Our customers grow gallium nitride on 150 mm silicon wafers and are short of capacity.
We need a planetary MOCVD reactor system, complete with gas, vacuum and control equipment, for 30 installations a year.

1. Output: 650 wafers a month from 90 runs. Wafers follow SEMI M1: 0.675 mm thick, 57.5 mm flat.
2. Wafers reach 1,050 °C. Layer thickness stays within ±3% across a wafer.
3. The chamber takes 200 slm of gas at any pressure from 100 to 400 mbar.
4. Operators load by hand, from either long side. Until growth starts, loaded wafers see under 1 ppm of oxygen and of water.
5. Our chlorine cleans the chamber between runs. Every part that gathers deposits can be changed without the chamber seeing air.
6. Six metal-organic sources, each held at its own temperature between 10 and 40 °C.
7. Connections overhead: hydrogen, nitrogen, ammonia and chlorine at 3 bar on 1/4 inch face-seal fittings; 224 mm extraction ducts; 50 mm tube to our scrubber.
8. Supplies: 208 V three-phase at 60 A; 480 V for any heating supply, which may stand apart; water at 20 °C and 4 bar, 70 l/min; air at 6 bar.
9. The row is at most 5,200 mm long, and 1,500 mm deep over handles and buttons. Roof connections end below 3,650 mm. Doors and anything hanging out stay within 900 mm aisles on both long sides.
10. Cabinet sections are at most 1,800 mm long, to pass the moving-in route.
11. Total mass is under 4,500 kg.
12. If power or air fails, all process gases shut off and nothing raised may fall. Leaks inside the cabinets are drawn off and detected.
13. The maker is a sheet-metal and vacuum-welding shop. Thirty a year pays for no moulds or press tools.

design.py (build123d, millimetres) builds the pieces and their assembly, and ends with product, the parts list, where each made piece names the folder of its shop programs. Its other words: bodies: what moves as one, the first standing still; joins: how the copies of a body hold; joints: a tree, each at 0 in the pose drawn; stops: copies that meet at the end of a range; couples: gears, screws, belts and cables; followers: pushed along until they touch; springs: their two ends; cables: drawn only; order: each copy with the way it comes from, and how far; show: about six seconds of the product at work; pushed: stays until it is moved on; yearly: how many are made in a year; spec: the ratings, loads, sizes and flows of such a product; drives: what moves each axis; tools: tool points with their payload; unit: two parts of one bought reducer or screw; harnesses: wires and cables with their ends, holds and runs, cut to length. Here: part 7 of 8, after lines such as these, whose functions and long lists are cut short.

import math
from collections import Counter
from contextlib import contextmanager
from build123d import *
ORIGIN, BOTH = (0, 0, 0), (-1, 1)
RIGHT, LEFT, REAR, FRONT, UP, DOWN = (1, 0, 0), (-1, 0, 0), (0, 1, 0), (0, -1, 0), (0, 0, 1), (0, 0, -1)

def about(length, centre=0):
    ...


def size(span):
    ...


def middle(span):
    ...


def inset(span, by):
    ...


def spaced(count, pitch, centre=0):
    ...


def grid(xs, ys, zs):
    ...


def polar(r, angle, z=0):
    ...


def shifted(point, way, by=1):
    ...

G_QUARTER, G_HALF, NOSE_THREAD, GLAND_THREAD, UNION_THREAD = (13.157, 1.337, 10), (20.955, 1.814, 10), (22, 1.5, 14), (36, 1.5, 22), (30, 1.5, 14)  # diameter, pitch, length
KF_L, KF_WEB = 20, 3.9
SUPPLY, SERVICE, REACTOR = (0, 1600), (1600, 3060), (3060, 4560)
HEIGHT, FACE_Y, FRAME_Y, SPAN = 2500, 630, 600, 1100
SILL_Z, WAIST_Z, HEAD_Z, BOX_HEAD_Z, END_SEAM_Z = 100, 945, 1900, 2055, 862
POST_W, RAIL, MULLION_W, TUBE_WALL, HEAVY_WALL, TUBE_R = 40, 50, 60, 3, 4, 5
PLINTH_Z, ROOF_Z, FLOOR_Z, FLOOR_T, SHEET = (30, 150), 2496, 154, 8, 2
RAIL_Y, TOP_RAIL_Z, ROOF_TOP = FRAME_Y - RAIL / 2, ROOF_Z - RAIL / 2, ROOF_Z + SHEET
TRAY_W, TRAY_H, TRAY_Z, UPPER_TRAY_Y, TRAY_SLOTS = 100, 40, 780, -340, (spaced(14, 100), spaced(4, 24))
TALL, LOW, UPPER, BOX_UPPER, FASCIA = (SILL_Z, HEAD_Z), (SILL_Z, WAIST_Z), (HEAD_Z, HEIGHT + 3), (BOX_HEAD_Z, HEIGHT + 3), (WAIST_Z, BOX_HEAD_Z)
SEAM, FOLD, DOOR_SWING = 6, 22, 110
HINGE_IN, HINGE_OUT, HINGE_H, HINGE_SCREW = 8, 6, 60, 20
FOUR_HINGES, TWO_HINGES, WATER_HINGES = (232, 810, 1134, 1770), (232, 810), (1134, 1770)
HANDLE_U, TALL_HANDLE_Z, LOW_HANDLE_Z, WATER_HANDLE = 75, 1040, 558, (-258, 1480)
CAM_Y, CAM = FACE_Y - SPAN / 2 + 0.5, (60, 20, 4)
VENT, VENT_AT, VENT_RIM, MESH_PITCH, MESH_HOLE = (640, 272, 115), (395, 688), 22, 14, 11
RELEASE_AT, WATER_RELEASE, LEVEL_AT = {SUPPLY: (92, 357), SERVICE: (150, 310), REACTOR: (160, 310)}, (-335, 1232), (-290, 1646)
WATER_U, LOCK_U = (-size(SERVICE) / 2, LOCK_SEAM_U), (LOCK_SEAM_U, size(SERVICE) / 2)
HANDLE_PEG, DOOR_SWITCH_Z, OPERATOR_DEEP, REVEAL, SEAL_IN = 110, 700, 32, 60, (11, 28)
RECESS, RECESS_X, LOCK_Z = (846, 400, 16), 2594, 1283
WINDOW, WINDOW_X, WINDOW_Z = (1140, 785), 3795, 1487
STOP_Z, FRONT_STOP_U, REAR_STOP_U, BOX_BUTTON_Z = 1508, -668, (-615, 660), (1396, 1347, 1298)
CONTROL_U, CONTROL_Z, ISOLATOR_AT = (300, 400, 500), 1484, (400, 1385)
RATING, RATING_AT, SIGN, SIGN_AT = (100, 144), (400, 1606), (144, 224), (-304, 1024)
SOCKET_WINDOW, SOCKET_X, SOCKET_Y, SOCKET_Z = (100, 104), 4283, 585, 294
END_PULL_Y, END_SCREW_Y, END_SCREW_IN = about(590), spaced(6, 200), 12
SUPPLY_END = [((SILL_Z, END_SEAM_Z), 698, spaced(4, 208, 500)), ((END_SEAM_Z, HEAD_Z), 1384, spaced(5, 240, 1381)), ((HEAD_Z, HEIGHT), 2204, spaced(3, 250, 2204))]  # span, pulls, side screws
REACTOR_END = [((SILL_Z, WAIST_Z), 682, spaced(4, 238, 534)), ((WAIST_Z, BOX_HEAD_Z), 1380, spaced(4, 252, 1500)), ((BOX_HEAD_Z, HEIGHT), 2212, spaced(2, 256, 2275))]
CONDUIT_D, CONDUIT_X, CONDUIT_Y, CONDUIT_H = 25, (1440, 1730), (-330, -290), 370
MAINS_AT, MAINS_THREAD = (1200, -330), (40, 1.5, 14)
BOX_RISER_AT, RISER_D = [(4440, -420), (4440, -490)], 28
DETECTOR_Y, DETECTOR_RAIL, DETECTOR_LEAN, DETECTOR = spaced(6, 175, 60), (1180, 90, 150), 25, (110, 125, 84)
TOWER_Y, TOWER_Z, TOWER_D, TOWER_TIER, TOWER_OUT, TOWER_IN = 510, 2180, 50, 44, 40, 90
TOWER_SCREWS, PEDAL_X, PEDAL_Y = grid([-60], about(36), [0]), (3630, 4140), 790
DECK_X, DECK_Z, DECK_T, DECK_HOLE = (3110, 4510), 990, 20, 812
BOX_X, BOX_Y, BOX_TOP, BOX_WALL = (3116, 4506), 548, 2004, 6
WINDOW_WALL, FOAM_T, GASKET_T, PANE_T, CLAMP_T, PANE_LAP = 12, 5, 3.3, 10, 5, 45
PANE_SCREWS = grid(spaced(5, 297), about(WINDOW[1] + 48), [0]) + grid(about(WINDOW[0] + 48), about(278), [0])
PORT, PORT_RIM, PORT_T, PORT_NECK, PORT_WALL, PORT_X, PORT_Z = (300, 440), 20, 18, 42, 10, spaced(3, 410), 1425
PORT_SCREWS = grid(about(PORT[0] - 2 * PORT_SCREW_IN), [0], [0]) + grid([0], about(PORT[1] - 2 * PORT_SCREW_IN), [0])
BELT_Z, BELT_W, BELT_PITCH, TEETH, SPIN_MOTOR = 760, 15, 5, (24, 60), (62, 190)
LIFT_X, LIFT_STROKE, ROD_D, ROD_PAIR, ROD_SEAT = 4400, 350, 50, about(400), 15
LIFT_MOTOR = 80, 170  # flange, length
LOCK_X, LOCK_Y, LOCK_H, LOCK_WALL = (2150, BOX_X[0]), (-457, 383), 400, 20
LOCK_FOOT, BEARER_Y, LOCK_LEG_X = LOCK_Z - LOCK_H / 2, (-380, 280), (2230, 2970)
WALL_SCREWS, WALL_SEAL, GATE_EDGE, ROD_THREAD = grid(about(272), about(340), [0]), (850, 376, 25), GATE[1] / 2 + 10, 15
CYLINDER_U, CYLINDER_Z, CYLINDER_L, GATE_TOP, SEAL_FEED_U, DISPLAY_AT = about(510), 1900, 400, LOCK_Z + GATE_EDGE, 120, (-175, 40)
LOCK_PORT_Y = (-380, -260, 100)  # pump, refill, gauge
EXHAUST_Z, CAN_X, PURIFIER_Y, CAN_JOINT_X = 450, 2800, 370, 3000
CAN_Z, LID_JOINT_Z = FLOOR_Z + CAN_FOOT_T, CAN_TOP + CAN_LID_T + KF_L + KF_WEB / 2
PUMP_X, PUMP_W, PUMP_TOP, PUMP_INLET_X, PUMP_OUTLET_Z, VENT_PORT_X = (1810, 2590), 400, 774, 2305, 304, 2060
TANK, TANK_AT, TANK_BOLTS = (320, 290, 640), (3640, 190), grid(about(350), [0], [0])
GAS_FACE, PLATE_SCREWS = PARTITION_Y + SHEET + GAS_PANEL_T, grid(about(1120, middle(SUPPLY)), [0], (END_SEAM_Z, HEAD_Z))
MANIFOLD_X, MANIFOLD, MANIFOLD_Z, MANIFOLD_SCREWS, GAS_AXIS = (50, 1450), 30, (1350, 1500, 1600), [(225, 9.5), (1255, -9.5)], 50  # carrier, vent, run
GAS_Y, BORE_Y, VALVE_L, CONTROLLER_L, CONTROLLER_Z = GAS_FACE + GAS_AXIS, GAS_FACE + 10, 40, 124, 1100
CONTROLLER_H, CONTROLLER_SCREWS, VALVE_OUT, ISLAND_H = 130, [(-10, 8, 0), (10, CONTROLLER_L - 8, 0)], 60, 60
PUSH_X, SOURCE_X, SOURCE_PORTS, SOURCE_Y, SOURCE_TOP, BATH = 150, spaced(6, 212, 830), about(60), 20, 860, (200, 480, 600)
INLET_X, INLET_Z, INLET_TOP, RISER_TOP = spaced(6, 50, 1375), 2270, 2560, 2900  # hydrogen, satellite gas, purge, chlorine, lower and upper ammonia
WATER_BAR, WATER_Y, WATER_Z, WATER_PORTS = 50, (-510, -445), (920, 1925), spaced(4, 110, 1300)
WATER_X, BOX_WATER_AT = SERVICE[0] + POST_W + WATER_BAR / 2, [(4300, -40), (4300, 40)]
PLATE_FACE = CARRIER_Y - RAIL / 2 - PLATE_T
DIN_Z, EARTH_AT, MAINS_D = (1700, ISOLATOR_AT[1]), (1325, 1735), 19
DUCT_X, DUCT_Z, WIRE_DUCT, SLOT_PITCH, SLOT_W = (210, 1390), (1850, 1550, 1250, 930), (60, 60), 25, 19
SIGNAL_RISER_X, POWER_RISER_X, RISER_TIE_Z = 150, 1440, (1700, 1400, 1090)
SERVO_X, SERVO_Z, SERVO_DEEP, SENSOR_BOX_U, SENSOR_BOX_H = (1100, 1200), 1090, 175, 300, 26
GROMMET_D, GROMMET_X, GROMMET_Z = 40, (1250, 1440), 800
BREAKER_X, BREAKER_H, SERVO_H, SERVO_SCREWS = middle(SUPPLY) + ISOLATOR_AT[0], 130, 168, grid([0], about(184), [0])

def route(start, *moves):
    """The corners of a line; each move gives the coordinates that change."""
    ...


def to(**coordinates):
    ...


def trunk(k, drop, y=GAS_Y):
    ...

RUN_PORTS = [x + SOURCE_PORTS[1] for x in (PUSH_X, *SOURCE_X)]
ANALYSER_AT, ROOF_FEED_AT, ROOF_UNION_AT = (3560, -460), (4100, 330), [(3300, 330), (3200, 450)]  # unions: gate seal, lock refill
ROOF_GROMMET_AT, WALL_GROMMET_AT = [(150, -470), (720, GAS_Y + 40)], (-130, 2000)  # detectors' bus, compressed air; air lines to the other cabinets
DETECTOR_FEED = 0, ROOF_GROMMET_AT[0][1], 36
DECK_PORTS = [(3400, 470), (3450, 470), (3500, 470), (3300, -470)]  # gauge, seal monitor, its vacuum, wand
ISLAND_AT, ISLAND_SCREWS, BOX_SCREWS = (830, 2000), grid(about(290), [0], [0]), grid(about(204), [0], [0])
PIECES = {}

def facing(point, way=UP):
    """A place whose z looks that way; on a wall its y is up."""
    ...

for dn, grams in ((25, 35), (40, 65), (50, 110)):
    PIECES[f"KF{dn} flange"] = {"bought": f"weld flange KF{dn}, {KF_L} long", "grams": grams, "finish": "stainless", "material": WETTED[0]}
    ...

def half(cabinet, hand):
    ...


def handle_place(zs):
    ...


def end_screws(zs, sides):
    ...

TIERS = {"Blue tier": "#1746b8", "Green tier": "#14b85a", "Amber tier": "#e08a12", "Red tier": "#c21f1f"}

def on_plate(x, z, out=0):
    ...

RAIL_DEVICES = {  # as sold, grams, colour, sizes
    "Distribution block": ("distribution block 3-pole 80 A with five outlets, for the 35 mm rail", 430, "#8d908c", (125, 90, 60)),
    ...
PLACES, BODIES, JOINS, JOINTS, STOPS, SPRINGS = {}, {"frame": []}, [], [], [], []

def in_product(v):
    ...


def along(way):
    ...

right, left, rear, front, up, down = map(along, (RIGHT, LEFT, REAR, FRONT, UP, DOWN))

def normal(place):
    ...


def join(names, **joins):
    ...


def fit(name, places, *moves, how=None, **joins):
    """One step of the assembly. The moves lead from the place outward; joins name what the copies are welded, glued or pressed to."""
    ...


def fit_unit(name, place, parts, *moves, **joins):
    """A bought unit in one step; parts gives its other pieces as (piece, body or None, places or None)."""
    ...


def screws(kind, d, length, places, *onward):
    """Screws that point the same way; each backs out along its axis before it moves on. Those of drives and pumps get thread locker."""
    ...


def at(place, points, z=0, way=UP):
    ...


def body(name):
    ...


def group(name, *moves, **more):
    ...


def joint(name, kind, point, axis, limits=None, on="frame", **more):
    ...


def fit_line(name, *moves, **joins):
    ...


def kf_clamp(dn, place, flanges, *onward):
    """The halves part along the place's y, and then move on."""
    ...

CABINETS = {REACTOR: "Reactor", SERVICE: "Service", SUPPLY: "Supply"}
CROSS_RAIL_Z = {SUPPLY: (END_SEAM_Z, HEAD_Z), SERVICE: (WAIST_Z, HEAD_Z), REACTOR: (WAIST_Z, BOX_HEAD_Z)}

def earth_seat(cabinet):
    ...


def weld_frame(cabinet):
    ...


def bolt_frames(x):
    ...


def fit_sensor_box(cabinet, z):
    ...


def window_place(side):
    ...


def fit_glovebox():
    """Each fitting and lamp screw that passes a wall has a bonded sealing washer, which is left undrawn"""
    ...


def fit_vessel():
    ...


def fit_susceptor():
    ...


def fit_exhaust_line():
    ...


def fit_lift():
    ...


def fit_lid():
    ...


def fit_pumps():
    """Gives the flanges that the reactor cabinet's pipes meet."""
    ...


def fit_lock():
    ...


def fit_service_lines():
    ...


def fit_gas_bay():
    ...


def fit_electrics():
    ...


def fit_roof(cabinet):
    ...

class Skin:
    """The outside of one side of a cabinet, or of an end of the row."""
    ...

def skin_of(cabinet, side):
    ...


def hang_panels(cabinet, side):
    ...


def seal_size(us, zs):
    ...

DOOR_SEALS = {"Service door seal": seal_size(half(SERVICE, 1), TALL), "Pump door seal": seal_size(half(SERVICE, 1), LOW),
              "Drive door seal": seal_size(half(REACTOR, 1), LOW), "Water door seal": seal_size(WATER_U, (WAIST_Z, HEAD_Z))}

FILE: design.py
PIECES.update({name: {"bought": f"hollow EPDM door seal, frame {w:g} x {h:g}", "grams": round((w + h) / 6), "finish": "black rubber", "material": "rubber EPDM"} for name, (w, h) in DOOR_SEALS.items()})


def fit_switchgear_controls(skin, sheet, name):
    fit("Rating plate", skin.outside(*RATING_AT), front(100), glue=sheet)
    fit("Legend holder", skin.outside(CONTROL_U[0], CONTROL_Z + 30), front(100), glue=sheet)
    for control, u in zip(("Green button", "Red button", "Key switch"), CONTROL_U):
        skin.control(control, (u, CONTROL_Z))
    pair = skin.control("Isolator plate", ISOLATOR_AT, ("Isolator knob", "isolator", None))
    joint("isolator", "hinge", skin.outside(*ISOLATOR_AT).position, REAR, (0, 90), on=name, holds_by=pair)


def hang_door(name, piece, cabinet, side, hand, zs, latch=None, cam_way=(), first=None):
    """hand: the side of its hinges. latch: the places of handle and test cover. first: the joints that must move before it opens."""
    skin, us = skin_of(cabinet, side), WATER_U if piece == "Water door" else half(cabinet, hand)
    edge, handle = hand * size(cabinet) / 2, f"{name} handle"
    joint(name, "hinge", skin.outside(edge - hand * HINGE_IN, middle(zs), -HINGE_OUT).position, up(hand), (0, DOOR_SWING), holds_by="hand", after=first or {handle: 90})
    if latch:
        stile, z = us[hand < 0], DOOR_SWITCH_Z if hand > 0 else WATER_RELEASE[1]
        place = skin.frame * Location(Plane((stile + hand * MULLION_W / 2, FACE_Y - RAIL_Y, z), REAR, right(hand)))
        fit("Door switch", place, skin.out(1000))
        screws("Cap screw", 5, 25, at(place, grid([0], about(30), [0]), 20), skin.out(1000))
    with body(name), group(name, skin.out(1000)):
        sheet = skin.sheet(piece, us, zs)
        if not latch:
            fit("Door tab", skin.inside(0, middle(zs), FOLD), skin.out(-50), weld=sheet)
        if cabinet == SUPPLY:
            fit("Vent mesh", skin.inside(hand * VENT_AT[0], VENT_AT[1]), skin.out(-50), weld=sheet)
            fit("Vent rim", skin.outside(hand * VENT_AT[0], VENT_AT[1]), skin.out(50), glue=sheet)
        else:
            kind = next(kind for kind, sizes in DOOR_SEALS.items() if sizes == seal_size(us, zs))
            fit(kind, skin.inside(middle(us) - hand * size(SEAL_IN) / 2, middle(zs)), skin.out(-50), glue=sheet)
        hinges = [skin.frame * Pos(edge, 0, z) * Rot(0, 90 + 90 * hand, 0) for z in FOUR_HINGES if zs[0] < z < zs[1]]
        with body("frame"):
            for place in hinges:
                fit_unit("Frame leaf", place, [("Door leaf", name, None)], right(-side * hand * 60))
        screws("Button screw", 6, 10, [place * facing((HINGE_SCREW, SHEET, 0), REAR) for place in hinges], up(50), skin.out(-100))
        with body("frame"):
            screws("Button screw", 6, 10, [place * facing((HINGE_SCREW, FACE_Y - FRAME_Y - 3, 0), FRONT) for place in hinges], up(50), skin.out(-100))
        if latch:
            skin.snap("Test cover", sheet, latch[1])
            pair = skin.control("Handle housing", latch[0], ("Handle lever", handle, None))
            joint(handle, "hinge", skin.outside(*latch[0]).position, skin.out(hand), (0, 90), on=name, holds_by=pair)
        if piece == "Switch door":
            fit_switchgear_controls(skin, sheet, name)
        elif piece == "Water door":
            skin.snap("Sight slot", sheet, LEVEL_AT)
        elif (cabinet, side) == (SUPPLY, -1):
            fit("Sign holder", skin.outside(*SIGN_AT), front(100), glue=sheet)
    if latch:
        with body(handle):
            fit("Latch cam", skin.inside(*latch[0], CAM_Y) * Rot(0, 0, 90 - 90 * hand), skin.out(-8), *cam_way)
            screws("Button screw", 5, 10, [skin.inside(*latch[0], CAM_Y + CAM[2])], *cam_way)


def hang_pair(cabinet, side, zs, plain, latched, *cam_way):
    first, second = (f"{'front' if side < 0 else 'rear'} {piece.lower()}" for piece in (latched, plain))
    hang_door(second, plain, cabinet, side, -1, zs, first={f"{first} handle": 90, first: 90})
    hang_door(first, latched, cabinet, side, 1, zs, (handle_place(zs), RELEASE_AT[cabinet]), cam_way)


def close_end(name, frame, panels):
    skin = Skin(frame)
    for tier, (zs, pull_z, sides) in zip(("lower", "middle", "upper"), panels):
        sheet = fit(f"{name} {tier} end panel", frame * Pos(0, 0, middle(zs)), skin.out(200))
        screws("Button screw", 5, 10, [skin.outside(*place) for place in end_screws(zs, sides)], skin.out(200))
        skin.snap("Flush pull", sheet, *[(u, pull_z) for u in END_PULL_Y])


def socket_place(side):
    return facing((SOCKET_X, side * SOCKET_Y, SOCKET_Z), rear(side))


def fit_pedals():
    for side, x in zip(BOTH, PEDAL_X):
        fit("Pedal socket", socket_place(side), rear(side * 1000))
        place = Pos(x, side * PEDAL_Y) * Rot(0, 0, 90 + 90 * side)
        fit_unit("Pedal base", place, [("Pedals", None, None)], rear(side * 1000))


def lay_out():
    weld_frame(REACTOR)
    for z in CROSS_RAIL_Z[REACTOR]:
        fit_sensor_box(REACTOR, z)
    fit_glovebox()
    fit_vessel()
    fit_susceptor()
    pipe_ends = fit_exhaust_line()
    fit_lift()
    fit_lid()

    with group("service cabinet", left()):
        weld_frame(SERVICE)
        fit_sensor_box(SERVICE, WAIST_Z)
        *can_inlets, purifier_out = fit_pumps()
    bolt_frames(REACTOR[0])
    for y, *flanges in zip((0, PURIFIER_Y), can_inlets, pipe_ends):
        kf_clamp(40, facing((CAN_JOINT_X, y, EXHAUST_Z), RIGHT) * Rot(0, 0, 90), flanges, down(100), front())
    fit_lock()
    with group("return pipe", up(5), left(110), rear()):
        flange = fit("KF40 flange", (CAN_X, PURIFIER_Y, LID_JOINT_Z + KF_WEB / 2), down(50), weld=fit_line("Return pipe", weld="Lock wall-1"))
    kf_clamp(40, Pos(CAN_X, PURIFIER_Y, LID_JOINT_Z), (flange, purifier_out), left())
    fit_service_lines()

    with group("supply cabinet", left()):
        weld_frame(SUPPLY)
        fit_gas_bay()
    bolt_frames(SERVICE[0])
    fit_electrics()

    for cabinet in CABINETS:
        fit_roof(cabinet)
    join(["Pump exhaust-1"], weld="Stack reducer-1")
    for k, x in enumerate(INLET_X):
        fit("Inlet stub", (x, GAS_Y, INLET_TOP if k < 4 else RISER_TOP), up(1000), weld=f"Inlet line-{k + 1}" if k < 4 else f"Supply riser-{k - 3}")
    fit("Conduit", grid([middle(CONDUIT_X)], CONDUIT_Y, [ROOF_TOP]), up(1000), snap=["Supply roof-1", "Service roof-1"])

    for side in BOTH:
        fit_window(side)
        for cabinet in CABINETS:
            hang_panels(cabinet, side)
    hang_door("water door", "Water door", SERVICE, -1, -1, (WAIST_Z, HEAD_Z), (WATER_HANDLE, WATER_RELEASE), (down(610), right()))
    hang_pair(SERVICE, -1, LOW, "Pump door", "Pump latch door", right())
    hang_pair(SERVICE, 1, TALL, "Service door", "Service latch door", down(400), right())
    hang_pair(REACTOR, -1, LOW, "Drive door", "Drive latch door", right())
    hang_pair(REACTOR, 1, LOW, "Heater door", "Heater latch door", right())
    hang_pair(SUPPLY, -1, TALL, "Vent door", "Switch door", left())
    hang_pair(SUPPLY, 1, TALL, "Vent door", "Gas door", left())
    close_end("Supply", Pos(-SHEET, 0) * Rot(0, 0, -90), SUPPLY_END)
    close_end("Reactor", Pos(REACTOR[1] + SHEET, 0) * Rot(0, 0, 90), REACTOR_END)

    tower = Pos(REACTOR[1], TOWER_Y, ROOF_TOP)
    fit_unit("Signal tower", tower, [(name, None, (REACTOR[1] + TOWER_OUT, TOWER_Y, TOWER_Z + k * TOWER_TIER)) for k, name in enumerate(TIERS)], up(1200))
    screws("Button screw", 5, 12, at(tower, TOWER_SCREWS, 4), up(1000))
    fit_pedals()


def fit_window(side):
    wall, out, face = window_place(side), along(rear(side)), GASKET_T + PANE_T
    fit("Pane gasket", wall, out(300))
    with group(f"window {side + 2}", out(300)):
        fit("Pane", wall * Pos(0, 0, GASKET_T))
        for place in at(wall, grid(PORT_X, [PORT_Z - WINDOW_Z], [0]), face):
            fit("Port ring", place, out(1000))
            port = fit("Glove port", place, out(1000))
            screws("Button screw", 5, 20, at(place, PORT_SCREWS, -PANE_T, DOWN))
            glove = fit("Glove", place * Pos(0, 0, PORT_T + 10), out(1000), press=port)  # the cuff is stretched over the neck
            fit("Glove clip", place * Pos(0, 0, PORT_T + 16), how={"in_place": "opened"}, clamp=glove)
    fit("Pane frame", wall * Pos(0, 0, face), out(1000))
    screws("Button screw", 6, 25, at(wall, PANE_SCREWS, face + CLAMP_T), out(1000))


lay_out()


# ======== Wiring and hoses

HARNESSES, HOSES = [], []
PLUG_OUT = {"M8": 30, "M12": 40, "M17": 52, "M23": 64, "ring": 11, "ferrule": 5}
CORE_COLOURS = {"L1": "brown", "L2": "black", "L3": "grey", "U": "brown", "V": "black", "W": "grey", "PE": "green-yellow", "+24V": "brown", "0V": "blue", "A": "black", "B": "white"}
SENSOR, FLEX, BUS, AIR, AIR_MAIN = ("4x0.34 cable", 4.8), ("4x0.34 flex cable", 4.8), ("4x0.5 screened cable", 5.2), ("PU hose 4x2.5", 4), ("PU hose 8x6", 8)
MAINS_CABLE, PUMP_CABLE, MOTOR_CABLE, BATH_CABLE, SERVO_CABLE = ("4x16 cable", MAINS_D), ("4x2.5 cable", 9.6), ("4x1.5 cable", 8), ("3x1.5 cable", 7.1), ("6x1 screened cable", 9)
WIRE_D, DRESSED_D, SLACK = {0.75: 2.3, 1.5: 3, 4: 4.2, 10: 6.1, 16: 7.3, 25: 8.7}, 5.2, 1.01
PHASES, DC = ("L1", "L2", "L3"), ("+24V", "0V")
POWER_DEEP, PANEL_DEEP, SIGNAL_DEEP, FAN_OUT, BREAKOUT, TIE_CLEAR = 22, 30, 47, 70, WIRE_DUCT[0] / 2, 80
POWER_Y, SIGNAL_Y, OVER_TRAY = -476, -524, 100
AIR_Y, BOX_BUS_Y, STOPS_Y = spaced(3, 24, UPPER_TRAY_Y)
TRAYS = {(cabinet, z): f"Cable tray-{k + 1}" for k, (cabinet, z) in enumerate(((REACTOR, TRAY_Z), (REACTOR, BOX_HEAD_Z + RAIL / 2), (SERVICE, TRAY_Z), (SERVICE, HEAD_Z + RAIL / 2)))}
LOW_DROP = to(z=TRAY_Z + OVER_TRAY)
SERVICE_TRAY_Z, REACTOR_TRAY_Z = HEAD_Z + RAIL / 2, BOX_HEAD_Z + RAIL / 2


def spot(point):
    return tuple(round(v, 2) for v in point)


def socket(copy, point, out):
    """A copy, and a mouth on it given in the piece's own sizes."""
    name, k = copy.rsplit("-", 1)
    return copy, PLACES[name][int(k) - 1] * facing(point, out)


class Harness:
    """A tree of lanes. Each end is led along its moves, and from there straight to the nearest lane."""

    def __init__(self, name, after="Conduit-2"):
        self.entry = {"name": name, "after": after, "ends": {}, "holds": {}, "runs": [], "wires": [], "cables": []}
        self.parent, self.lanes, self.names, self.seats, self.trunks, self.loops, self.links = {}, {}, {}, {}, {}, {}, []
        HARNESSES.append(self.entry)

    def __enter__(self):
        return self

    def knot(self, point):
        """The point of the lanes that lies nearest; it becomes a corner."""
        def foot(child):
            start, step = Vector(child), Vector(self.parent[child]) - Vector(child)
            return spot(start + step * min(max((Vector(point) - start).dot(step) / step.length**2, 0), 1))
        child = min(self.lanes, key=lambda child: math.dist(foot(child), point))
        near = [p for p in (child, self.parent[child]) if math.dist(p, foot(child)) < 12]
        if not near:
            near = [foot(child)]
            self.parent[near[0]], self.parent[child], self.lanes[near[0]] = self.parent[child], near[0], self.lanes[child]
        return near[0]

    def grow(self, corners):
        root = self.knot(corners[0]) if self.lanes else spot(corners[0])
        corners = [root, *dict.fromkeys(spot(corner) for corner in corners if math.dist(corner, root) > 12)]
        self.parent.update(zip(corners[1:], corners))
        return corners

    def lane(self, start, *moves, within=None):
        corners = self.grow(route(tuple(start), *moves))
        self.lanes.update(dict.fromkeys(corners[1:], within))
        return corners[-1]

    def end(self, copy, place, by, *moves, lead=30, **more):
        name = f"{(copy or 'outside').lower().replace('-', ' ')} X{len(self.entry['ends']) + 1}"
        mouth, out, plug = tuple(place.position), normal(place), PLUG_OUT.get(by.split()[0], 0)
        self.entry["ends"][name] = {**({"on": copy} if copy else {}), "by": by, "at": in_product(mouth), "out": in_product(out), "row": in_product(place.x_axis.direction), **more}
        if by.startswith("M"):
            self.entry["ends"][name]["keyed"] = "numbered labels"
        corners = [shifted(mouth, out, plug), *route(shifted(mouth, out, plug + lead), *moves)]
        self.names[spot(corners[0])] = name
        if self.lanes:
            self.grow(corners[::-1])
        else:
            self.lanes.update(dict.fromkeys(self.grow(corners)[1:]))
        return spot(corners[0])

    def strip(self, point, way):
        """Here a cable's jacket ends, and its cores go on."""
        self.names[self.knot(point)] = "strip"
        self.entry["ends"]["strip"] = {"by": "strip", "at": in_product(point), "along": in_product(way)}
        return self.knot(point)

    def hold(self, by, copy, outward, points, **more):
        """The points lie on the face that carries the bundle. "tape" stands for a tie on a self-adhesive mount"""
        for point in points:
            self.seats[self.knot(point)] = {"tie": {"tie": copy}, "tape": {"by": by, "on": copy}, "gland": {"by": copy}}[by] | more, point, outward

    def hang(self, corner, length):
        """The run round this corner hangs free over a joint."""
        self.loops[self.knot(corner)] = length

    def cable(self, kind, a, b, nets=(), amps=0.3):
        cores = [[net, str(k + 1), str(k + 1), CORE_COLOURS[net.split()[-1]], amps * (net != "PE")] for k, net in enumerate(nets)]
        self.entry["cables"].append({"kind": kind[0], "d": kind[1], "from": self.names[a], "to": self.names[b], **({"cores": cores} if cores else {})})
        self.links.append((a, b, kind[1], kind[1] > DRESSED_D or not cores))

    def signal(self, name, a, b, kind=SENSOR, amps=0.15):
        self.cable(kind, a, b, (DC[0], f"{name} B", DC[1], f"{name} A"), amps)

    def wires(self, mm2, a, b, nets, amps=0, first=1):
        for k, net in enumerate(nets):
            self.entry["wires"].append([net, f"{self.names[a]}.{k + first}", f"{self.names[b]}.{k + 1}", f"{mm2} mm2 {CORE_COLOURS[net.split()[-1]]}", amps])
            self.links.append((a, b, WIRE_D[mm2], False))

    def to_root(self, point):
        return [point] + self.to_root(self.parent[point]) if point in self.parent else []

    def __exit__(self, *_):
        """Finds what each stretch carries, seats the holds, and cuts the tree into runs."""
        carried, neighbours, seated = {}, {}, {}
        for a, b, d, springy in self.links:
            for child in sorted(set(self.to_root(a)) ^ set(self.to_root(b))):
                for here, there in ((child, self.parent[child]), (self.parent[child], child)):
                    carried.setdefault((here, there), []).append((d, springy))
                    neighbours.setdefault(here, {})[there] = self.lanes.get(child)
        branches = [point for point, others in neighbours.items() if len(others) > 2]
        seats = {point: seat for point, seat in self.seats.items() if "tie" not in seat[0] or all(math.dist(point, branch) > TIE_CLEAR for branch in branches)}
        for point, others in neighbours.items():
            kind, face, outward = seats.get(point, ({}, point, ORIGIN))
            if kind or point in branches:
                ways = {other: (Vector(point) - other).normalized() for other in others}
                trunk = max(others, key=lambda other: (any(ways[other].dot(way) < -0.99 for way in ways.values()), len(carried[point, other])))
                sizes = [d for d, _ in carried[point, trunk]]
                seated[point], self.trunks[point] = shifted(face, outward, math.hypot(*sizes) * (0.6 if sizes[1:] else 0.5) + 0.4), ways[trunk]
                self.names[point] = f"{'hold' if kind else 'branch'} {len(self.entry['holds']) + 1}"
                self.entry["holds"][self.names[point]] = {**kind, "at": in_product(seated[point]), "along": in_product(ways[trunk])}
        for start in self.names:
            for other in neighbours[start]:
                path = [start, other]
                while path[-1] not in self.names:
                    path.append(next(p for p in neighbours[path[-1]] if p != path[-2]))
                if start < path[-1]:
                    stretches = Counter()
                    for a, b in zip(path, path[1:]):
                        stretches[neighbours[a][b]] += math.dist(a, b)
                    (duct, length), = stretches.most_common(1)
                    self.run(path, [Vector(seated.get(p, p)) for p in path], carried[start, other], duct if length > 0.6 * sum(stretches.values()) else None)

    def run(self, path, points, load, duct):
        first, last, loop = self.names[path[0]], self.names[path[-1]], [self.loops[p] for p in path if p in self.loops]
        turns = {k: turn for k, (a, b, c) in enumerate(zip(points, points[1:], points[2:]), 1) if (turn := (b - a).get_angle(c - b)) > 5}
        points = [points[0], *(points[k] for k in turns), points[-1]]
        corners, legs = [in_product(point) for point in points[1:-1]], [(b - a).length for a, b in zip(points, points[1:])]

        def square_off(knot, point, toward):
            """A dressed branch leaves its trunk at a right angle, so that it clears the fingers of a duct."""
            way = toward - point
            return [in_product(point + way.normalized() * BREAKOUT)] if way.length > 2 * BREAKOUT and abs(way.normalized().dot(self.trunks.get(knot, way))) < 0.1 else []

        if loop:
            run = {"via": [first, *loop, last]}
        elif duct or not any(springy for _, springy in load):
            run = {"via": [first, *square_off(path[0], *points[:2]), *corners, *square_off(path[-1], *points[:-3:-1]), last], "dressed": True}
        else:
            rounding = sum(min(*pair, 30 * max(load)[0]) * turn / 450 for pair, turn in zip(zip(legs, legs[1:]), turns.values()))
            run = {"via": [first, math.ceil(SLACK * (sum(legs) - rounding)), *corners, last]}
        self.entry["runs"].append(run | ({"in": duct} if duct else {"cover": "ties"} if load[1:] and sum(legs) > 150 else {}))


def lay_trays(h, y, z, *cabinets):
    for cabinet in cabinets:
        tray = TRAYS[cabinet, z]
        h.lane((cabinet[0] + 70, y, z + 16), to(x=cabinet[1] - 70), within=tray)
        h.hold("tie", tray, UP, grid([middle(cabinet) + x for x in TRAY_SLOTS[0][4::4]], [y], [z + SHEET]))


def lay_duct(h, z, deep, start, end):
    return h.lane(on_plate(start, z, deep).position, to(x=end), within=f"Wiring duct-{DUCT_Z.index(z) + 1}")


def terminals(h, copy, side, slot=0, deep=POWER_DEEP, pitch=5):
    """One group on top (1) of a device on the plate, or under it (-1), in line with a slot of the duct."""
    name = copy.rsplit("-", 1)[0]
    height = RAIL_DEVICES[name][3][1] if name in RAIL_DEVICES else BREAKER_H if name == "Main breaker" else SERVO_H
    return h.end(*socket(copy, (slot * SLOT_PITCH, side * height / 2, deep), (0, side, 0)), "ferrule", lead=20, pitch=pitch, fitted_in_place=True)


def earth_lug(h, cabinet, *moves):
    return h.end(f"{CABINETS[cabinet]} rail-1", facing(earth_seat(cabinet), REAR), "ring M6", *moves, lead=88, row=DOWN)


def motor_socket(copy, square, length, z):
    return socket(copy, (-15, -square / 2 - 2, z - length), LEFT)


SERVOS = [("spin", "Spin drive-1", ("Spin gearmotor-1", *SPIN_MOTOR), 1.4), ("lift", "Lift drive-1", ("Lift motor-1", *LIFT_MOTOR), 6.4)]


def wire_mains():
    riser_y = PLATE_FACE - SIGNAL_DEEP
    with Harness("Mains") as h:
        site = h.end(None, facing((*MAINS_AT, ROOF_TOP + 220), DOWN), "open", to(z=2360), to(x=POWER_RISER_X, y=riser_y, z=2080), to(z=DUCT_Z[1]))
        h.hold("gland", "Mains gland-1", ORIGIN, [(*MAINS_AT, ROOF_TOP + 15)])
        h.hold("tie", "Mounting plate-1", FRONT, [(POWER_RISER_X, PLATE_FACE, RISER_TIE_Z[0])])
        for z in DUCT_Z[:2]:
            lay_duct(h, z, SIGNAL_DEEP, POWER_RISER_X, BREAKER_X)
        cores, lines = h.strip((POWER_RISER_X, riser_y, DUCT_Z[0] + 70), DOWN), [f"mains {line}" for line in PHASES]
        h.cable(MAINS_CABLE, site, cores, [*lines, "PE"], 42)
        h.wires(16, cores, terminals(h, "Main breaker-1", 1, 0, SIGNAL_DEEP, pitch=12), lines, 42)
        h.wires(16, cores, terminals(h, "Terminal row-1", 1, 4, PANEL_DEEP), ["PE"], first=4)
        h.wires(16, terminals(h, "Terminal row-1", 1, 2, PANEL_DEEP), earth_lug(h, SUPPLY, to(y=riser_y - 100, z=DUCT_Z[0])), ["PE"])


def wire_panel():
    """On the bench, before the mounting plate goes into its cabinet."""
    def port(copy, side, slot=0, pitch=5):
        return terminals(h, copy, side, slot, PANEL_DEEP, pitch)

    def three_phase(mm2, a, b, circuit, amps, pitch=7):
        h.wires(mm2, port(*a, pitch=pitch), port(*b, pitch=pitch), [f"{circuit} {line}" for line in PHASES], amps)

    with Harness("Panel wiring", after="Spin drive-1") as h:
        h.lane(on_plate(POWER_RISER_X - 30, DUCT_Z[0], PANEL_DEEP).position, to(z=DUCT_Z[2]))
        for z in DUCT_Z[:3]:
            lay_duct(h, z, PANEL_DEEP, POWER_RISER_X - 30, DUCT_X[0])
        lug = h.end("Mounting plate-1", facing(tuple(on_plate(*EARTH_AT).position), UP), "ring M5", to(y=PLATE_FACE - PANEL_DEEP, z=DUCT_Z[0] - BREAKOUT), lead=0, row=in_product(FRONT))
        h.wires(16, port("Terminal row-1", 1, 5), lug, ["PE"])
        three_phase(25, ("Main breaker-1", -1), ("Distribution block-1", -1), "switched", 42, 12)
        circuits = [("pump", "Pump breaker-1", 13), ("fans", "Branch breaker-1", 4), ("baths", "Branch breaker-2", 8.3), ("drives", "Branch breaker-3", 5), ("control", "Branch breaker-4", 2)]
        for k, (circuit, breaker, amps) in enumerate(circuits):
            three_phase(4, ("Distribution block-1", 1, k - 2), (breaker, 1), "switched", amps)
            three_phase(4, (breaker, -1), (f"Contactor-{k + 1}", -1) if k < 4 else ("Power supply-1", 1), f"fused {circuit}", amps)
        for k, (circuit, _, amps) in enumerate(circuits[:4]):
            three_phase(4, (f"Contactor-{k + 1}", 1), ("Terminal row-1", 1, k - 5), circuit, amps)
        h.wires(1.5, port("Terminal row-1", 1, 3), port("Power supply-1", 1, 1), ["PE"])
        for k, (_, drive, _, amps) in enumerate(SERVOS):
            h.wires(1.5, port("Terminal row-1", 1, k), port(drive, 1, 1), [*(f"drives {line}" for line in PHASES), "PE"], amps)


def wire_power():
    def feed(kind, circuit, end, amps, lines=PHASES):
        h.cable(kind, next(outlets), end, [*(f"{circuit} {line}" for line in lines), "PE"], amps)

    to_tray, bath_y, bath_top = (to(y=POWER_Y + 160), LOW_DROP, to(y=POWER_Y + 60)), SOURCE_Y - 105, FLOOR_Z + BATH[2]
    with Harness("Power") as h:
        corner = h.lane(on_plate(POWER_RISER_X, DUCT_Z[1], POWER_DEEP).position, to(z=GROMMET_Z))
        h.hold("tie", "Mounting plate-1", FRONT, grid([POWER_RISER_X], [PLATE_FACE], RISER_TIE_Z[1:]))
        for z in DUCT_Z[1::2]:
            lay_duct(h, z, POWER_DEEP, POWER_RISER_X, DUCT_X[0])
        h.lane(corner, to(y=POWER_Y), to(x=SERVICE[0] + 70, z=TRAY_Z + 16))
        lay_trays(h, POWER_Y, TRAY_Z, SERVICE, REACTOR)
        h.hold("tie", TRAYS[REACTOR, TRAY_Z], UP, [(middle(REACTOR) + TRAY_SLOTS[0][9], POWER_Y, TRAY_Z + SHEET)])
        h.lane(corner, to(y=bath_y), to(x=SOURCE_X[-1] - 60, z=bath_top + 12), to(x=SOURCE_X[0]))
        outlets = (terminals(h, "Terminal row-1", -1, slot) for slot in range(-5, 5))

        feed(PUMP_CABLE, "pump", h.end(*socket("Process pump-1", (110, -PUMP_W / 2, 440), FRONT), "M23 4", *to_tray), 13)
        for k in (1, 2):
            feed(MOTOR_CABLE, "fans", h.end(*socket(f"Scroll pump-{k}", (-140, 20, 270), UP), "M17 4", *to_tray[1:]), 1.2)
        feed(MOTOR_CABLE, "fans", h.end(*socket("Blower-1", (0, -110, 136), FRONT), "M17 4", *to_tray), 1.6)
        for k, x in enumerate(SOURCE_X):
            bath, last = f"Bath-{k + 1}", x == SOURCE_X[-1]
            h.hold("tape", bath, UP, [(x - 60, bath_y, bath_top)] * (not last))
            feed(BATH_CABLE, "baths", h.end(*socket(bath, (-70, -70, BATH[2]), UP), "lead", to(x=x + 40, y=bath_y), lead=90), 2.4, (PHASES[k % 3], PHASES[k % 3 - 1]))
        for k, (axis, drive, motor, amps) in enumerate(SERVOS):
            plug = h.end(*motor_socket(*motor, 68), "M17 6", to(y=POWER_Y + 110), LOW_DROP, to(y=POWER_Y), *[to(x=LIFT_X - 280, z=TRAY_Z + 16)] * k, lead=70)
            h.cable(SERVO_CABLE, terminals(h, drive, -1, 1), plug, [f"{axis} U", f"{axis} V", f"{axis} W", "PE", *("brake +24V", "brake 0V") * k], amps)
        earth_bar = terminals(h, "Terminal row-1", -1, 5, pitch=8)
        for k, cabinet in enumerate((SERVICE, REACTOR), 1):
            h.wires(10, earth_bar, earth_lug(h, cabinet), ["PE"], first=k)


def box_sockets(h, copy, *moves):
    """The sockets of a sensor box in turn, the bus first; their cables gather before it, and go on along the moves."""
    _, place = socket(copy, (0, 0, SENSOR_BOX_H + PLUG_OUT["M12"] + FAN_OUT), UP)
    corners = route(tuple(place.position), *moves)[::-1]
    h.lane(corners[0], *[dict(zip("xyz", corner)) for corner in corners[1:]])
    return (h.end(*socket(copy, point, UP), "M12 4", lead=25) for point in grid(spaced(7, 26), about(22), [SENSOR_BOX_H]))


def door_switch(h, k, *moves):
    return h.end(*socket(f"Door switch-{k}", (RAIL / 2, 0, 10), RIGHT), "M12 4", *moves)


def contacts(h, copy, *moves):
    return h.end(*socket(copy, (0, 9.5, 7 - OPERATOR_DEEP), REAR), "screw", *moves, lead=22, pitch=3)


def wire_service_cabinet(h, feed):
    x, to_tray = middle(SERVICE) + SENSOR_BOX_U, (LOW_DROP, to(y=SIGNAL_Y))
    h.lane((WATER_X + 75, SIGNAL_Y, TRAY_Z + OVER_TRAY), to(y=WATER_Y[1] + 32), to(x=WATER_X), to(z=WATER_PORTS[-1] + 28))
    h.hold("tape", "Water manifold-2", REAR, grid([WATER_X], [WATER_Y[1] + WATER_BAR / 2], (1050, 1330)))
    h.lane((LOCK_X[0] - 8, SIGNAL_Y, TRAY_Z + OVER_TRAY), to(z=LOCK_FOOT + 70), to(y=LOCK_PORT_Y[2]))
    h.hold("tape", "Lock side-1", LEFT, grid(LOCK_X[:1], (-420, -100), [LOCK_FOOT + 70]))
    users = {f"water flow {k + 1}": h.end(*socket(f"Flow switch-{k + 1}", (12, 28, 32), RIGHT), "M12 4", to(x=WATER_X)) for k in range(len(WATER_PORTS))}
    users |= {name: h.end(*socket(f"Lock valve-{k}", (-45, -16, 34), FRONT), "lead", lead=70) for k, name in ((1, "lock pumping"), (2, "lock refill"))}
    users |= {"lock pressure": h.end(*socket("Chamber gauge-2", (0, 0, 40), UP), "M12 4", to(z=LOCK_FOOT + 70)),
              "throttle": h.end(*socket("Throttle valve-1", (0, -40, 75), FRONT), "M12 4", to(x=x + 170), to(y=POWER_Y), *to_tray),
              "pump control": h.end(*socket("Process pump-1", (220, -PUMP_W / 2, 520), FRONT), "M12 4", to(y=POWER_Y + 60), *to_tray),
              "water door": door_switch(h, 1), "pump door": door_switch(h, 2, to(y=POWER_Y + 60), *to_tray)}
    h.lane((middle(SERVICE) - 65, SIGNAL_Y, WAIST_Z - 28), to(y=SPAN / 2 - 70))
    for k, y in enumerate(BEARER_Y):
        h.hold("tape", f"Lock bearer-{k + 1}", DOWN, [(middle(SERVICE) - 65, y, WAIST_Z - RAIL / 2)])
    users["service door"] = door_switch(h, 3)
    connect_box(h, feed, users, box_sockets(h, "Sensor box-3", *to_tray))


def wire_under_deck(h, feed):
    to_tray, floor_x, deck_x = (to(y=POWER_Y + 60), LOW_DROP, to(y=SIGNAL_Y)), SOCKET_X - 60, DECK_PORTS[0][0] - 50
    h.lane((floor_x, SIGNAL_Y, TRAY_Z + OVER_TRAY), to(y=POWER_Y + 60), to(z=FLOOR_Z + 3), to(y=SOCKET_Y - 130))
    h.hold("tape", "Reactor floor-1", UP, grid([floor_x], spaced(3, 330), [FLOOR_Z]))
    h.lane((deck_x, SIGNAL_Y, DECK_Z - DECK_T - 6), to(y=DECK_PORTS[0][1] - 50), to(z=WAIST_Z - 50))
    h.hold("tape", "Deck-1", DOWN, grid([deck_x], spaced(3, 330), [DECK_Z - DECK_T]))
    users = {name: h.end(*socket(f"Signal feedthrough-{k}", (0, 0, -DECK_T - 4), DOWN), "M12 4") for k, name in ((2, "lid seal"), (3, "chamber pressure"))}
    users |= {name: h.end(*socket(f"Limit sensor-{k}", (0, 40, 0), REAR), "M12 4", to(x=floor_x)) for k, name in ((1, "lid up"), (2, "lid down"))}
    users |= {f"pedal {k}": h.end(*socket(f"Pedal socket-{k}", (0, 0, -NOSE_THREAD[2]), DOWN), "M12 4") for k in (1, 2)}
    users |= {"susceptor heat": h.end(*socket("Light pipe-1", (0, 0, 70), UP), "M12 4", *to_tray),
              "tank control": h.end(*socket("Tank unit-1", (-100, -TANK[1] / 2, 560), FRONT), "M12 4", *to_tray),
              "drive door": door_switch(h, 4, *to_tray), "heater door": door_switch(h, 5, to(y=DECK_PORTS[0][1] - 50), to(x=deck_x))}
    for axis, drive, motor, _ in SERVOS:
        h.signal(f"{axis} encoder", terminals(h, drive, -1, 0, SIGNAL_DEEP), h.end(*motor_socket(*motor, 32), "M12 4", *to_tray), BUS)
    connect_box(h, feed, users, box_sockets(h, "Sensor box-1", *to_tray[1:]))


def wire_over_glovebox(h):
    over, gap_z, post_x, riser_x = REACTOR_TRAY_Z + OVER_TRAY, BOX_TOP + 12, inset(REACTOR, POST_W), SIGNAL_RISER_X + 30
    h.lane(lay_duct(h, DUCT_Z[2], PANEL_DEEP, middle(DUCT_X), riser_x), to(y=PLATE_FACE - SIGNAL_DEEP, z=DUCT_Z[0]))
    lay_duct(h, DUCT_Z[0], SIGNAL_DEEP, riser_x, DUCT_X[1] + 10)
    feed, stop_inputs = terminals(h, "Bus coupler-1", -1, 1, PANEL_DEEP), [terminals(h, "Safety relay-1", -1, slot, PANEL_DEEP) for slot in range(3)]
    for k, (conduit_y, y) in enumerate(zip(CONDUIT_Y, (BOX_BUS_Y, STOPS_Y))):
        foot = h.lane((CONDUIT_X[0] - 60 - 40 * k, PLATE_FACE - SIGNAL_DEEP - 50, DUCT_Z[0]), to(z=2200), to(x=CONDUIT_X[0], y=conduit_y), to(z=ROOF_Z - 60))
        bow = [to(x=middle(CONDUIT_X) + u, z=ROOF_TOP + CONDUIT_H - size(CONDUIT_X) / 2 + v) for u, v, _ in (polar(size(CONDUIT_X) / 2 + 1.5, a) for a in range(180, -1, -15))]
        foot = h.lane(foot, *bow, to(z=ROOF_Z - 60), within=f"Conduit-{k + 1}")
        h.lane(foot, to(y=y, z=SERVICE_TRAY_Z + 8))
        lay_upper_trays(h, y, CONDUIT_X[1])
    for k, (side, x, way, post) in enumerate(((-1, post_x[0], RIGHT, "Post-1"), (1, post_x[1], LEFT, "Reactor end post-2"), (1, post_x[0], RIGHT, "Post-2"))):
        up_x, y = x + way[0] * (140 + 20 * k), side * (RAIL_Y + 10)
        h.lane((up_x, STOPS_Y, REACTOR_TRAY_Z + 8), to(z=over), to(y=UPPER_TRAY_Y + side * 110), to(z=gap_z), to(y=y), to(x=x + 3 * way[0]), to(z=STOP_Z + 34))
        h.hold("tape", post, way, grid([x], [y], (1620, 1900)))
        h.hold("tape", "Box roof-1", UP, grid([up_x], (250, 450) * (side > 0), [BOX_TOP]))
        h.signal(f"stop {k + 1}", stop_inputs[k], contacts(h, f"Stop collar-{k + 1}"))
    h.lane((post_x[0] + 100, BOX_BUS_Y, REACTOR_TRAY_Z + 8), to(z=over), to(y=UPPER_TRAY_Y - 110), to(z=gap_z), to(y=10 - RAIL_Y), to(x=post_x[0] + 6), to(z=BOX_BUTTON_Z[-1]))
    h.hold("tape", "Post-1", RIGHT, grid(post_x[:1], [10 - RAIL_Y], (1480, 1800)))
    users = {name: contacts(h, copy) for name, copy in (("lid open", "Green button-1"), ("lid shut", "Green button-2"), ("light", "Black button-1"))}
    low, high = (to(z=SERVICE_TRAY_Z + OVER_TRAY), to(y=BOX_BUS_Y)), (to(z=over), to(y=BOX_BUS_Y), to(z=REACTOR_TRAY_Z + 8))
    users |= {name: h.end(*socket(f"Box valve-{k}", (-45, 0, 50), UP), "M12 4", high[0], to(x=BOX_RISER_AT[0][0] - 60 - 50 * k), *high[1:]) for k, name in ((1, "box fill"), (2, "box vent"))}
    users |= {"box gas": h.end(*socket("Box analyser-1", (0, 0, 110), UP), "M12 4", *high[1:]),
              "pyrometer": h.end(*socket("Signal feedthrough-1", (0, 0, 8), UP), "M12 4", high[0], to(x=ROOF_FEED_AT[0] - 150), *high[1:]),
              "tower": h.end(*socket("Signal tower-1", (-TOWER_IN, 0, -12), DOWN), "M12 4", *high),
              "lamp": h.end(*socket("Box lamp-1", (0, 0, -50), DOWN), "M12 4", *low, lead=240),
              "display": h.end(*socket("Lock display-1", (0, 0, -NOSE_THREAD[2]), DOWN), "M8 4", *low, lead=20),
              **{f"outer gate {k}": h.end(*socket(f"Gate cylinder-{k}", (-13.5, 0, 200), LEFT), "lead", *low, lead=50) for k in (1, 2)},
              "inner gate": h.end(*socket("Inner cylinder-1", (13.5, 0, 130), RIGHT), "lead", to(y=BOX_BUS_Y), lead=190)}
    connect_box(h, feed, users, box_sockets(h, "Sensor box-2", *high))


def lay_upper_trays(h, y, start):
    riser = h.lane((start, y, SERVICE_TRAY_Z + 8), to(x=SERVICE[1] - 80), within=TRAYS[SERVICE, SERVICE_TRAY_Z])
    onward = h.lane(riser, to(z=REACTOR_TRAY_Z + 8), to(x=REACTOR[0] + 10))
    h.lane(onward, to(x=REACTOR[1] - 70), within=TRAYS[REACTOR, REACTOR_TRAY_Z])
    for cabinet, z in ((SERVICE, SERVICE_TRAY_Z), (REACTOR, REACTOR_TRAY_Z)):
        h.hold("tie", TRAYS[cabinet, z], UP, grid([middle(cabinet) + x for x in TRAY_SLOTS[0][::4] if middle(cabinet) + x > start], [y], [z + SHEET]))


def connect_box(h, feed, users, sockets):
    h.signal("box bus", feed, next(sockets), BUS, 2)
    for name, user in users.items():
        h.signal(name, next(sockets), user)

BUS_CHAINS = {  # the copies in turn, their two sockets, and the way out
    "source": ([f"{kind} controller-{k}" for k in range(len(RUN_PORTS), 0, -1) for kind in ("Pressure", "Flow")], grid([0], about(56, CONTROLLER_L / 2), [CONTROLLER_H]), UP),
    "inlet": (["Pressure controller-8", *(f"Flow controller-{k}" for k in range(8, 13))], grid([0], about(56, CONTROLLER_L / 2), [CONTROLLER_H]), UP),
    "bath": ([f"Bath-{k}" for k in range(len(SOURCE_X), 0, -1)], grid((40, -40), [260], [BATH[2]]), UP),
    "detector": ([f"Gas detector-{k + 1}" for k in range(len(DETECTOR_Y))], grid((25, -25), [-DETECTOR[1] / 2], [50]), FRONT),
}


def wire_controls():
    def port(copy, side, slot=0):
        return terminals(h, copy, side, slot, SIGNAL_DEEP)

    def chain(name, source, *moves):
        copies, (inlet, outlet), out = BUS_CHAINS[name]
        h.signal(f"{name} bus", source, h.end(*socket(copies[0], inlet, out), "M8 4", *moves), BUS, 0.2 * len(copies))
        for k, pair in enumerate(zip(copies, copies[1:])):
            with Harness(f"{name.capitalize()} bus link {k + 1}") as link:
                link.signal(f"{name} bus", *(link.end(*socket(copy, point, out), "M8 4") for copy, point in zip(pair, (outlet, inlet))), BUS, 0.2 * (len(copies) - k - 1))

    with Harness("Control") as h:
        h.lane(on_plate(SIGNAL_RISER_X, DUCT_Z[0], SIGNAL_DEEP).position, to(z=DUCT_Z[-1]))
        h.hold("tie", "Mounting plate-1", FRONT, grid([SIGNAL_RISER_X], [PLATE_FACE], RISER_TIE_Z))
        *_, door_side, low_side = (lay_duct(h, z, SIGNAL_DEEP, SIGNAL_RISER_X, DUCT_X[1] + 10) for z in DUCT_Z)
        h.lane(low_side, to(y=SIGNAL_Y), to(z=TRAY_Z + 16), to(x=SERVICE[0] + 70))
        lay_trays(h, SIGNAL_Y, TRAY_Z, SERVICE, REACTOR)

        for slot, user in zip((-1, 0, 1), ("Safety relay-1", "Controller-1", "Bus coupler-1")):
            h.wires(1.5, port("Power supply-1", -1, slot), port(user, 1, 1), DC, 7)
        for a, b in ((("Signal module-1", 1), ("Bus coupler-1", 1, -1)), (("Bus coupler-1", 1), ("Controller-1", 1, -2)), (("Controller-1", 1, 2), ("Safety relay-1", 1, -2))):
            h.signal("rail bus", port(*a), port(*b), BUS)
        coils = port("Safety relay-1", 1)
        for k in range(4):
            h.wires(0.75, coils, port(f"Contactor-{k + 1}", -1), ("contactors A", DC[1]), 0.2)
        for k, (axis, drive, *_) in enumerate(SERVOS):
            h.signal(f"{axis} bus", port("Controller-1", 1, k - 1), port(drive, 1, -1), BUS)
            h.signal(f"{axis} torque off", port("Safety relay-1", 1, 3 * k - 1), port(drive, 1))

        post_x, door_y, door_z = SUPPLY[1] - POST_W, SHEET - FACE_Y, CONTROL_Z + 90
        h.lane(door_side, to(y=-RAIL_Y), to(x=post_x - 6), to(z=door_side[2] + 170), to(x=post_x - 50, y=door_y + 11, z=door_z), to(x=middle(SUPPLY) + CONTROL_U[0]))
        h.hold("tape", "Post-7", LEFT, [(post_x, -RAIL_Y, door_side[2] + 110)])
        h.hang((post_x - 50, door_y + 11, door_z), 345)
        h.hold("tape", "Switch door-1", REAR, grid((post_x - 110, post_x - 310), [door_y], [door_z]), after="@front switch door")
        for slot, (name, copy) in enumerate((("start", "Green button-3"), ("halt", "Red button-1"), ("key", "Key switch-1")), -1):
            h.signal(name, port("Signal module-1", -1, slot), contacts(h, copy))
        h.signal("switch door", port("Safety relay-1", -1, -2), door_switch(h, 6, to(z=DUCT_Z[-1])))
        x, y = ROOF_GROMMET_AT[0]
        chain("detector", port("Controller-1", -1, -2), to(x=0, y=y, z=ROOF_TOP + DETECTOR_FEED[2]), to(x=x), to(z=DUCT_Z[0]))

        x, on_panel = GROMMET_X[0], GAS_FACE + 8
        bay = h.lane(on_plate(x, DUCT_Z[-1], SIGNAL_DEEP).position, to(z=GROMMET_Z), to(y=GAS_Y))
        h.lane(bay, to(y=on_panel, z=GROMMET_Z + 120), to(z=MANIFOLD_Z[0] - 90), to(y=GAS_Y, z=MANIFOLD_Z[0] - 20), to(z=MANIFOLD_Z[2] + 20), to(y=on_panel, z=MANIFOLD_Z[2] + 120), to(z=ISLAND_AT[1]))
        h.hold("tape", "Gas panel-1", REAR, grid([x], [GAS_FACE], (CONTROLLER_Z - 130, ISLAND_AT[1] - 130)))
        chain("source", port("Controller-1", -1, -1), to(z=CONTROLLER_Z - 50), to(x=x))
        chain("bath", port("Controller-1", -1), to(x=x, y=SOURCE_Y + 160))
        h.signal("inlet bus", port("Controller-1", -1, 1), h.end(*socket("Valve island-1", (-135, -20, 45), LEFT), "M12 4", to(x=x, y=on_panel)), BUS, 2)
        h.lane((x, GAS_Y + 10, GROMMET_Z - 120), to(x=post_x - 50), to(z=FLOOR_Z + 3), to(y=SPAN / 2 - 70), to(x=middle(SUPPLY) - 40))
        h.hold("tape", "Supply floor-1", UP, grid([post_x - 50], (0, 300), [FLOOR_Z]) + grid((900, 1250), [SPAN / 2 - 70], [FLOOR_Z]))
        h.signal("gas door", port("Safety relay-1", -1, -1), door_switch(h, 7))

        wire_service_cabinet(h, port("Bus coupler-1", -1, -1))
        wire_under_deck(h, port("Bus coupler-1", -1))
    with Harness("Upper control") as h:
        wire_over_glovebox(h)
    with Harness("Inlet bus") as h:
        chain("inlet", h.end(*socket("Valve island-1", (-120, 50, 45), REAR), "M12 4", to(y=GAS_FACE + CONTROLLER_H + 60), to(x=INLET_X[0])))


def wire_glovebox():
    inside = [("Pyrometer", ("Pyrometer-1", (0, 0, 130), UP), ("Signal feedthrough-1", (0, 0, -DECK_T - 4), DOWN), 660),
              ("Chamber pressure", ("Chamber gauge-1", (18, 0, 26), RIGHT), ("Signal feedthrough-3", (0, 0, 8), UP), 400),
              ("Lid seal", ("Seal monitor-1", (0, 0, 60), UP), ("Signal feedthrough-2", (0, 0, 8), UP), 210)]
    for name, user, feedthrough, length in inside:
        with Harness(name) as h:
            h.signal(name.lower(), *free_loop(h, user, feedthrough, "M12 4", length), FLEX)
    with Harness("Lid seal vacuum") as h:
        h.cable(AIR_MAIN, *free_loop(h, ("Seal monitor-1", (0, -18, 40), FRONT), ("Wall union-1", (0, 0, 8), UP), "fitting", 210))
    with Harness("Inner gate seal") as h:
        h.cable(AIR, *free_loop(h, ("Gate-2", *SEAL_FEED), ("Wall union-2", (0, 0, -DECK_T - 4), DOWN), "fitting", 660))


def free_loop(h, a, b, by, length):
    ends = [h.end(*socket(*mouth), by) for mouth in (a, b)]
    h.hang(ends[1], length)
    return ends


SEAL_FEED = (SEAL_FEED_U, GATE_EDGE, 5), REAR


def pipe_air():
    def pilot(copy, point, out, *moves, **more):
        h.cable(AIR, next(pilots), h.end(*socket(copy, point, out), "fitting", *moves, **more))

    lane_z, on_panel, top = MANIFOLD_Z[2] + 130, GAS_FACE + 14, GAS_AXIS - MANIFOLD + VALVE_OUT
    with Harness("Pilot air") as h:
        gather = h.lane((ISLAND_AT[0], on_panel, lane_z), to(z=lane_z + 50))
        pilots = iter([h.end(*socket("Valve island-1", point, FRONT), "fitting") for point in grid(spaced(13, 20), [-50], spaced(3, 16, 28))[:37]])
        h.lane(gather[:2] + (lane_z,), to(x=PUSH_X))
        corner = h.lane(gather[:2] + (lane_z,), to(x=MANIFOLD_X[1]))
        for k, x in enumerate((PUSH_X, *SOURCE_X)):
            h.hold("tape", "Gas panel-1", REAR, [(x + math.copysign(50, ISLAND_AT[0] - x), GAS_FACE, lane_z)])
            h.lane((x, on_panel, lane_z), to(y=GAS_FACE + MANIFOLD + 5, z=MANIFOLD_Z[2] + 50), to(z=MANIFOLD_Z[0] + 50))
            for manifold, z in zip(("Run manifold-1", "Run manifold-2"), MANIFOLD_Z[1:]):
                h.hold("tape", manifold, REAR, [(x, GAS_FACE + MANIFOLD, z)])
            for valve, z in zip((f"Source valve-{k + 2}", f"Vent valve-{k + 1}", f"Source valve-{k + 2 + len(RUN_PORTS)}"), MANIFOLD_Z):
                pilot(valve, (0, 0, top), UP, to(x=x, z=z + 50))
        pilot("Source valve-1", (0, 0, top), UP, to(x=PUSH_X, z=MANIFOLD_Z[0] + 50), lead=50)
        valve_z = INLET_Z + CONTROLLER_L + VALVE_L / 2
        h.lane((INLET_X[0] - 200, on_panel, lane_z), to(z=valve_z - 90), to(y=GAS_FACE + 190, z=valve_z + 40), to(x=middle(INLET_X[1:3])))
        h.hold("tape", "Gas panel-1", REAR, grid([INLET_X[0] - 200], [GAS_FACE], (1950, 2290)))
        for k in range(len(INLET_X)):
            pilot(f"Inlet valve-{k + 1}", (0, 0, VALVE_OUT), UP)

        start, riser_x = SERVICE[0] + 80, SERVICE[1] - 20
        h.lane(corner, to(z=WALL_GROMMET_AT[1] - 90), to(y=WALL_GROMMET_AT[0], z=WALL_GROMMET_AT[1]), to(x=start - 20), to(x=start + 100, y=UPPER_TRAY_Y), to(x=start + 280, y=AIR_Y, z=SERVICE_TRAY_Z + 8))
        h.hold("tape", "Gas panel-1", REAR, [(corner[0], GAS_FACE, WALL_GROMMET_AT[1] - 150)])
        lay_upper_trays(h, AIR_Y, start + 280)
        under_trunks = to(z=BOX_TOP + 55), to(y=UPPER_TRAY_Y + 130), to(z=REACTOR_TRAY_Z + 80), to(y=AIR_Y)
        for z in (14, 32):  # rod lock and lift; the gates sink by their own weight, under 150 N, through a throttle
            for k in (1, 2):
                pilot(f"Gate cylinder-{k}", (-16, 0, z), LEFT, to(z=SERVICE_TRAY_Z + OVER_TRAY), to(y=AIR_Y), lead=100 - z)
            pilot("Inner cylinder-1", (16, 0, z), RIGHT, *under_trunks, lead=100 - z)
        pilot("Wall union-2", (0, 0, 8), UP, *under_trunks)
        roof_z, crossing = LOCK_FOOT + LOCK_H, (riser_x - 110, UPPER_TRAY_Y + 90)
        h.lane((crossing[0], AIR_Y, SERVICE_TRAY_Z + OVER_TRAY), to(y=crossing[1]), to(z=roof_z + 160), to(z=roof_z + 3), to(x=riser_x - 230))
        h.hold("tape", "Lock roof-1", UP, [(riser_x - 190, crossing[1], roof_z)])
        pilot("Gate-1", *SEAL_FEED)
        h.hang((riser_x - 230, crossing[1], roof_z), 500)
        h.lane((crossing[0], crossing[1], roof_z + 160), to(y=LOCK_Y[1] + 3), to(z=LOCK_FOOT - 30), to(y=140))
        h.hold("tape", "Lock floor-1", DOWN, [(crossing[0], 200, LOCK_FOOT)])
        h.hold("tape", "Lock back-1", REAR, [(crossing[0], LOCK_Y[1], LOCK_Z)])
        pilot("Angle valve-1", (38, 0, 130), RIGHT, lead=90)
    with Harness("Air supply") as h:
        h.cable(AIR_MAIN, h.end(None, facing((*ROOF_GROMMET_AT[1], ROOF_TOP + 150), DOWN), "open", lead=250), h.end(*socket("Valve island-1", (ISLAND_AT[0] - ROOF_GROMMET_AT[1][0], 50, GAS_AXIS), REAR), "fitting"))
